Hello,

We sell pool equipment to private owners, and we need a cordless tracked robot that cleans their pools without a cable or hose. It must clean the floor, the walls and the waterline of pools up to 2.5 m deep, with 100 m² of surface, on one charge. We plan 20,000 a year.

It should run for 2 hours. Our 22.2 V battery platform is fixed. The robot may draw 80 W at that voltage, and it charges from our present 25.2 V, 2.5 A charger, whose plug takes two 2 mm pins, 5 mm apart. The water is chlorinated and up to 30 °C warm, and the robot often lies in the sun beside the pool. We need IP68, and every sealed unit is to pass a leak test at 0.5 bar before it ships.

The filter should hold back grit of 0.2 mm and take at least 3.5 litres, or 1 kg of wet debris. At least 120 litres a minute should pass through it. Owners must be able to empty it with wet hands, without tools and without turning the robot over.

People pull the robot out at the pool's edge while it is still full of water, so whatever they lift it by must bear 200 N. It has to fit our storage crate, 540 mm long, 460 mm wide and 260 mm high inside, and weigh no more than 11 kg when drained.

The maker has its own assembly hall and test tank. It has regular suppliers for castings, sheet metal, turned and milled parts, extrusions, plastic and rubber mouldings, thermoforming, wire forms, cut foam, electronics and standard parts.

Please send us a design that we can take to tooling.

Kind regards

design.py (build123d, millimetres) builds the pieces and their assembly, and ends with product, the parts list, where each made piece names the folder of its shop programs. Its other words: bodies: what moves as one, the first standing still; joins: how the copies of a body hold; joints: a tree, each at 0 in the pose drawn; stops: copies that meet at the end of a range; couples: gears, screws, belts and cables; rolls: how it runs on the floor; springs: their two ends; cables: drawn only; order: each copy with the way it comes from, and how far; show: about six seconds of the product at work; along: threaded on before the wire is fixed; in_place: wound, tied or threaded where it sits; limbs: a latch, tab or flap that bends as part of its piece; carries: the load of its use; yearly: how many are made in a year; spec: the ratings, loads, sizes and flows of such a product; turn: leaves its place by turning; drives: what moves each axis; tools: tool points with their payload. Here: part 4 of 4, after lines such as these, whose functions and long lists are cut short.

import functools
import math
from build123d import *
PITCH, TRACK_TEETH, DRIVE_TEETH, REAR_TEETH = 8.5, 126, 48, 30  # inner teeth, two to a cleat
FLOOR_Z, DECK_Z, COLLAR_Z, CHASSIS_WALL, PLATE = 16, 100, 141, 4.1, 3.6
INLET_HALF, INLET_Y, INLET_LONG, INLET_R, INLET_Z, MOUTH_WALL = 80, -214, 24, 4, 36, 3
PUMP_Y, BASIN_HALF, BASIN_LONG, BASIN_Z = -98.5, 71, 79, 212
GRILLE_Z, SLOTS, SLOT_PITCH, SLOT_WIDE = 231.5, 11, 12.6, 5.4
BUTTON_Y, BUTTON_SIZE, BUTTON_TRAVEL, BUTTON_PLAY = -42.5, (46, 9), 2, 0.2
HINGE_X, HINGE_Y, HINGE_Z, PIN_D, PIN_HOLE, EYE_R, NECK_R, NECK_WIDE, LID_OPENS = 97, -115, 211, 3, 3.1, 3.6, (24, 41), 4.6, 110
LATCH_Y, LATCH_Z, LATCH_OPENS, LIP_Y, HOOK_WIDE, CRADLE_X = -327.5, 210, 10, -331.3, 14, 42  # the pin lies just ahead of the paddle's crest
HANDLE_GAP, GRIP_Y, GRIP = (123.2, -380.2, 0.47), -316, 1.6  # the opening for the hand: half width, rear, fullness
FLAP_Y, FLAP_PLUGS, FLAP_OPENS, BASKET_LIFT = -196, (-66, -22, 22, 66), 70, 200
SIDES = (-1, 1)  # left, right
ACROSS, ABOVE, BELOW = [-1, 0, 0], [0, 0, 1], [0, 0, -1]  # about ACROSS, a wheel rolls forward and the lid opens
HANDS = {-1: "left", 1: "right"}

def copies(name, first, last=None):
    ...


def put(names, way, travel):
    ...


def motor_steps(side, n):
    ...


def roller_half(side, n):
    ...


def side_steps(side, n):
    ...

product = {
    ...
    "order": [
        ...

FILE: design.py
        {"group": "box", "steps": [
            {"put": ["Motor box-1"]},
            *motor_steps(-1, 1),
            *motor_steps(1, 2),
            put("Battery-1", ABOVE, 100),
            put("@bracket", ABOVE, 90),
            put(copies("Medium screw", 17, 20), ABOVE, 95),
            put("Main board-1", ABOVE, 50),
            put(copies("Small screw", 1, 4), ABOVE, 55),
            put("Box gasket-1", ABOVE, 10),
            put("@box lid", ABOVE, 50),
            put(copies("Medium screw", 1, 16), ABOVE, 25),
            put("Duct-1", ABOVE, 70),
            put(copies("Medium screw", 21, 24), ABOVE, 85),
            put("Impeller-1", ABOVE, 50),
            put("Machine screw-11", ABOVE, 30),
            put(copies("Float", 1, 2), ABOVE, 30),
        ]},
        {"group": "start button", "steps": [{"put": ["Button-1"]}, put("Magnet-1", BELOW, 8)]},
        {"group": "light", "steps": [{"put": ["Light housing-1"]}, put("Button board-1", BELOW, 12), {"put": ["Potting-1"], "in_place": "poured"}]},
        {"group": "panel", "steps": [
            {"put": ["Top panel-1"]},
            put("@start button", BELOW, 30),
            put(copies("Button spring", 1, 2), BELOW, 30),
            put("@light", BELOW, 30),
            put(copies("Small screw", 9, 10), BELOW, 25),
        ]},
        {"group": "paddle", "steps": [{"put": ["Latch-1"]}, put("Latch pin-1", [1, 0, 0], 95)]},
        {"group": "lid", "steps": [
            {"put": ["Lid-1"]},
            put("Hinge pin-1", [-1, 0, 0], 20),
            put("Hinge pin-2", [1, 0, 0], 20),
            put("@paddle", BELOW, 25),
            put(copies("Latch spring", 1, 2), BELOW, 25),
            put("Latch keeper-1", BELOW, 25),
            put(copies("Small screw", 5, 6), BELOW, 20),
        ]},
        {"group": "filter", "steps": [{"put": ["Basket-1"]}, put("Filter mesh-1", ABOVE, 175), put("Inlet flap-1", ABOVE, 160), put("Basket grip-1", ABOVE, 10)]},
        {"group": "shell", "steps": [{"put": ["Shell-1"]}, put(["Basket gasket-1", "Duct gasket-1"], ABOVE, 20), put("Band-1", ABOVE, 40), put("@filter", ABOVE, 190)]},
        {"group": "top", "steps": [
            {"put": ["@shell"]},
            {"put": ["@lid"], "turn": {"at": [0, -343, 200], "axis": [1, 0, 0], "angle": 1.2}, "path": [[0, -2, 0], [0, 0, 45]]},  # hooked under the lip, then lowered into its cradles
            put("@panel", ABOVE, 45),
            put(copies("Medium screw", 29, 32), BELOW, 70),
            put("Grommet-1", BELOW, 50),  # round the button's lead, once its plug has passed the deck
        ]},
        {"group": "handle", "steps": [{"put": ["Handle-1"]}, put("Grip-1", ABOVE, 40)]},
        roller_half(-1, 1),
        roller_half(1, 2),
        {"group": "roller", "steps": [
            {"put": ["Roller hanger-2"]},
            put("@left half", [-1, 0, 0], 15),
            put("@right half", [1, 0, 0], 15),
            put("Roller hanger-1", [-1, 0, 0], 15),
            put("Roller hanger-3", [1, 0, 0], 15),
        ]},
        {"group": "cap", "steps": [{"put": ["Charging cap-1"]}, put("Cap seal-1", [1, 0, 0], 15)]},
        {"put": ["Chassis-1"]},
        put([*copies("Drain flap", 1, 2), "Scraper-1"], BELOW, 20),
        put(copies("Drain flap", 3, 4), BELOW, 100),
        put("Mouth gasket-1", ABOVE, 125),
        put("Shell seal-1", ABOVE, 40),
        put("Charging socket-1", [-1, 0, 0], 25),  # its lead lies in the tab's slot
        {"put": ["Socket nut-1"], "path": [[20, 0, 0], [0, 0, 40]]},
        put(copies("Ballast plate", 1, 2), ABOVE, 120),
        put(copies("Medium screw", 25, 28), ABOVE, 125),
        put("@box", ABOVE, 155),
        put(copies("Large screw", 7, 10), BELOW, 25),
        put(["Charge plug-1", "Button plug-1"], ABOVE, 20),  # the button's plug is on the top's spiral lead; the top lies beside the chassis meanwhile
        put("@top", ABOVE, 190),
        put("Grille-1", ABOVE, 20),
        put(copies("Small screw", 7, 8), ABOVE, 30),
        put("@handle", [0, -1, 0], 100),
        put(copies("Large screw", 3, 6), BELOW, 188),
        put("@roller", BELOW, 90),
        put(copies("Medium screw", 33, 38), BELOW, 95),
        *side_steps(-1, 1),
        *side_steps(1, 2),
        put(copies("Large screw", 1, 2), BELOW, 165),
        put("@cap", [-1, 0, 0], 15),
    ],
    "show": [
        {"move": {"button": BUTTON_TRAVEL}, "seconds": 0.3},
        {"move": {"button": 0, "inlet flap": 45, "impeller": 720}, "seconds": 0.5},
        {"move": {"roll": DRIVE_TEETH * PITCH, "left wheel": 360, "right wheel": 360, "impeller": 5040}, "seconds": 2.5, "steady": True},
        {"move": {"inlet flap": 0, "latch": LATCH_OPENS}, "seconds": 0.4},
        {"move": {"lid": LID_OPENS}, "seconds": 1.2},
        {"move": {"basket": BASKET_LIFT}, "seconds": 1.3},
    ],
    "carries": [{"on": ["Basket-1"], "newtons": 10}],
    "spec": {
        "size": [410, 485, 235],
        "grams": 9600,
        "volts": 22.2,
        "watts": 80,
        "ip": 68,
        "run_hours": 2,
        "work": [{"drive": "latch", "by": "finger", "out": "latch", "travel": LATCH_OPENS}],
        "loads": [
            {"on": "Handle-1", "newtons": 200, "way": [0, -1, 0], "at": [0, HANDLE_GAP[1] - GRIP, 198]},  # lifted out with 11 litres still in it
            *({"joint": f"{HANDS[side]} wheel", "newton_metres": 2.9} for side in SIDES),
            {"in": "Motor box-1", "bar": 0.5},  # the leak test; twice the water's pressure at 2.5 m
        ],
        "flows": [{"of": "water", "bar": 0.02, "in": [0, INLET_Y, FLOOR_Z + 4], "out": [SLOT_PITCH, PUMP_Y, GRILLE_Z - 10], "open": {"inlet flap": FLAP_OPENS}, "bore": 12}],
    },
}
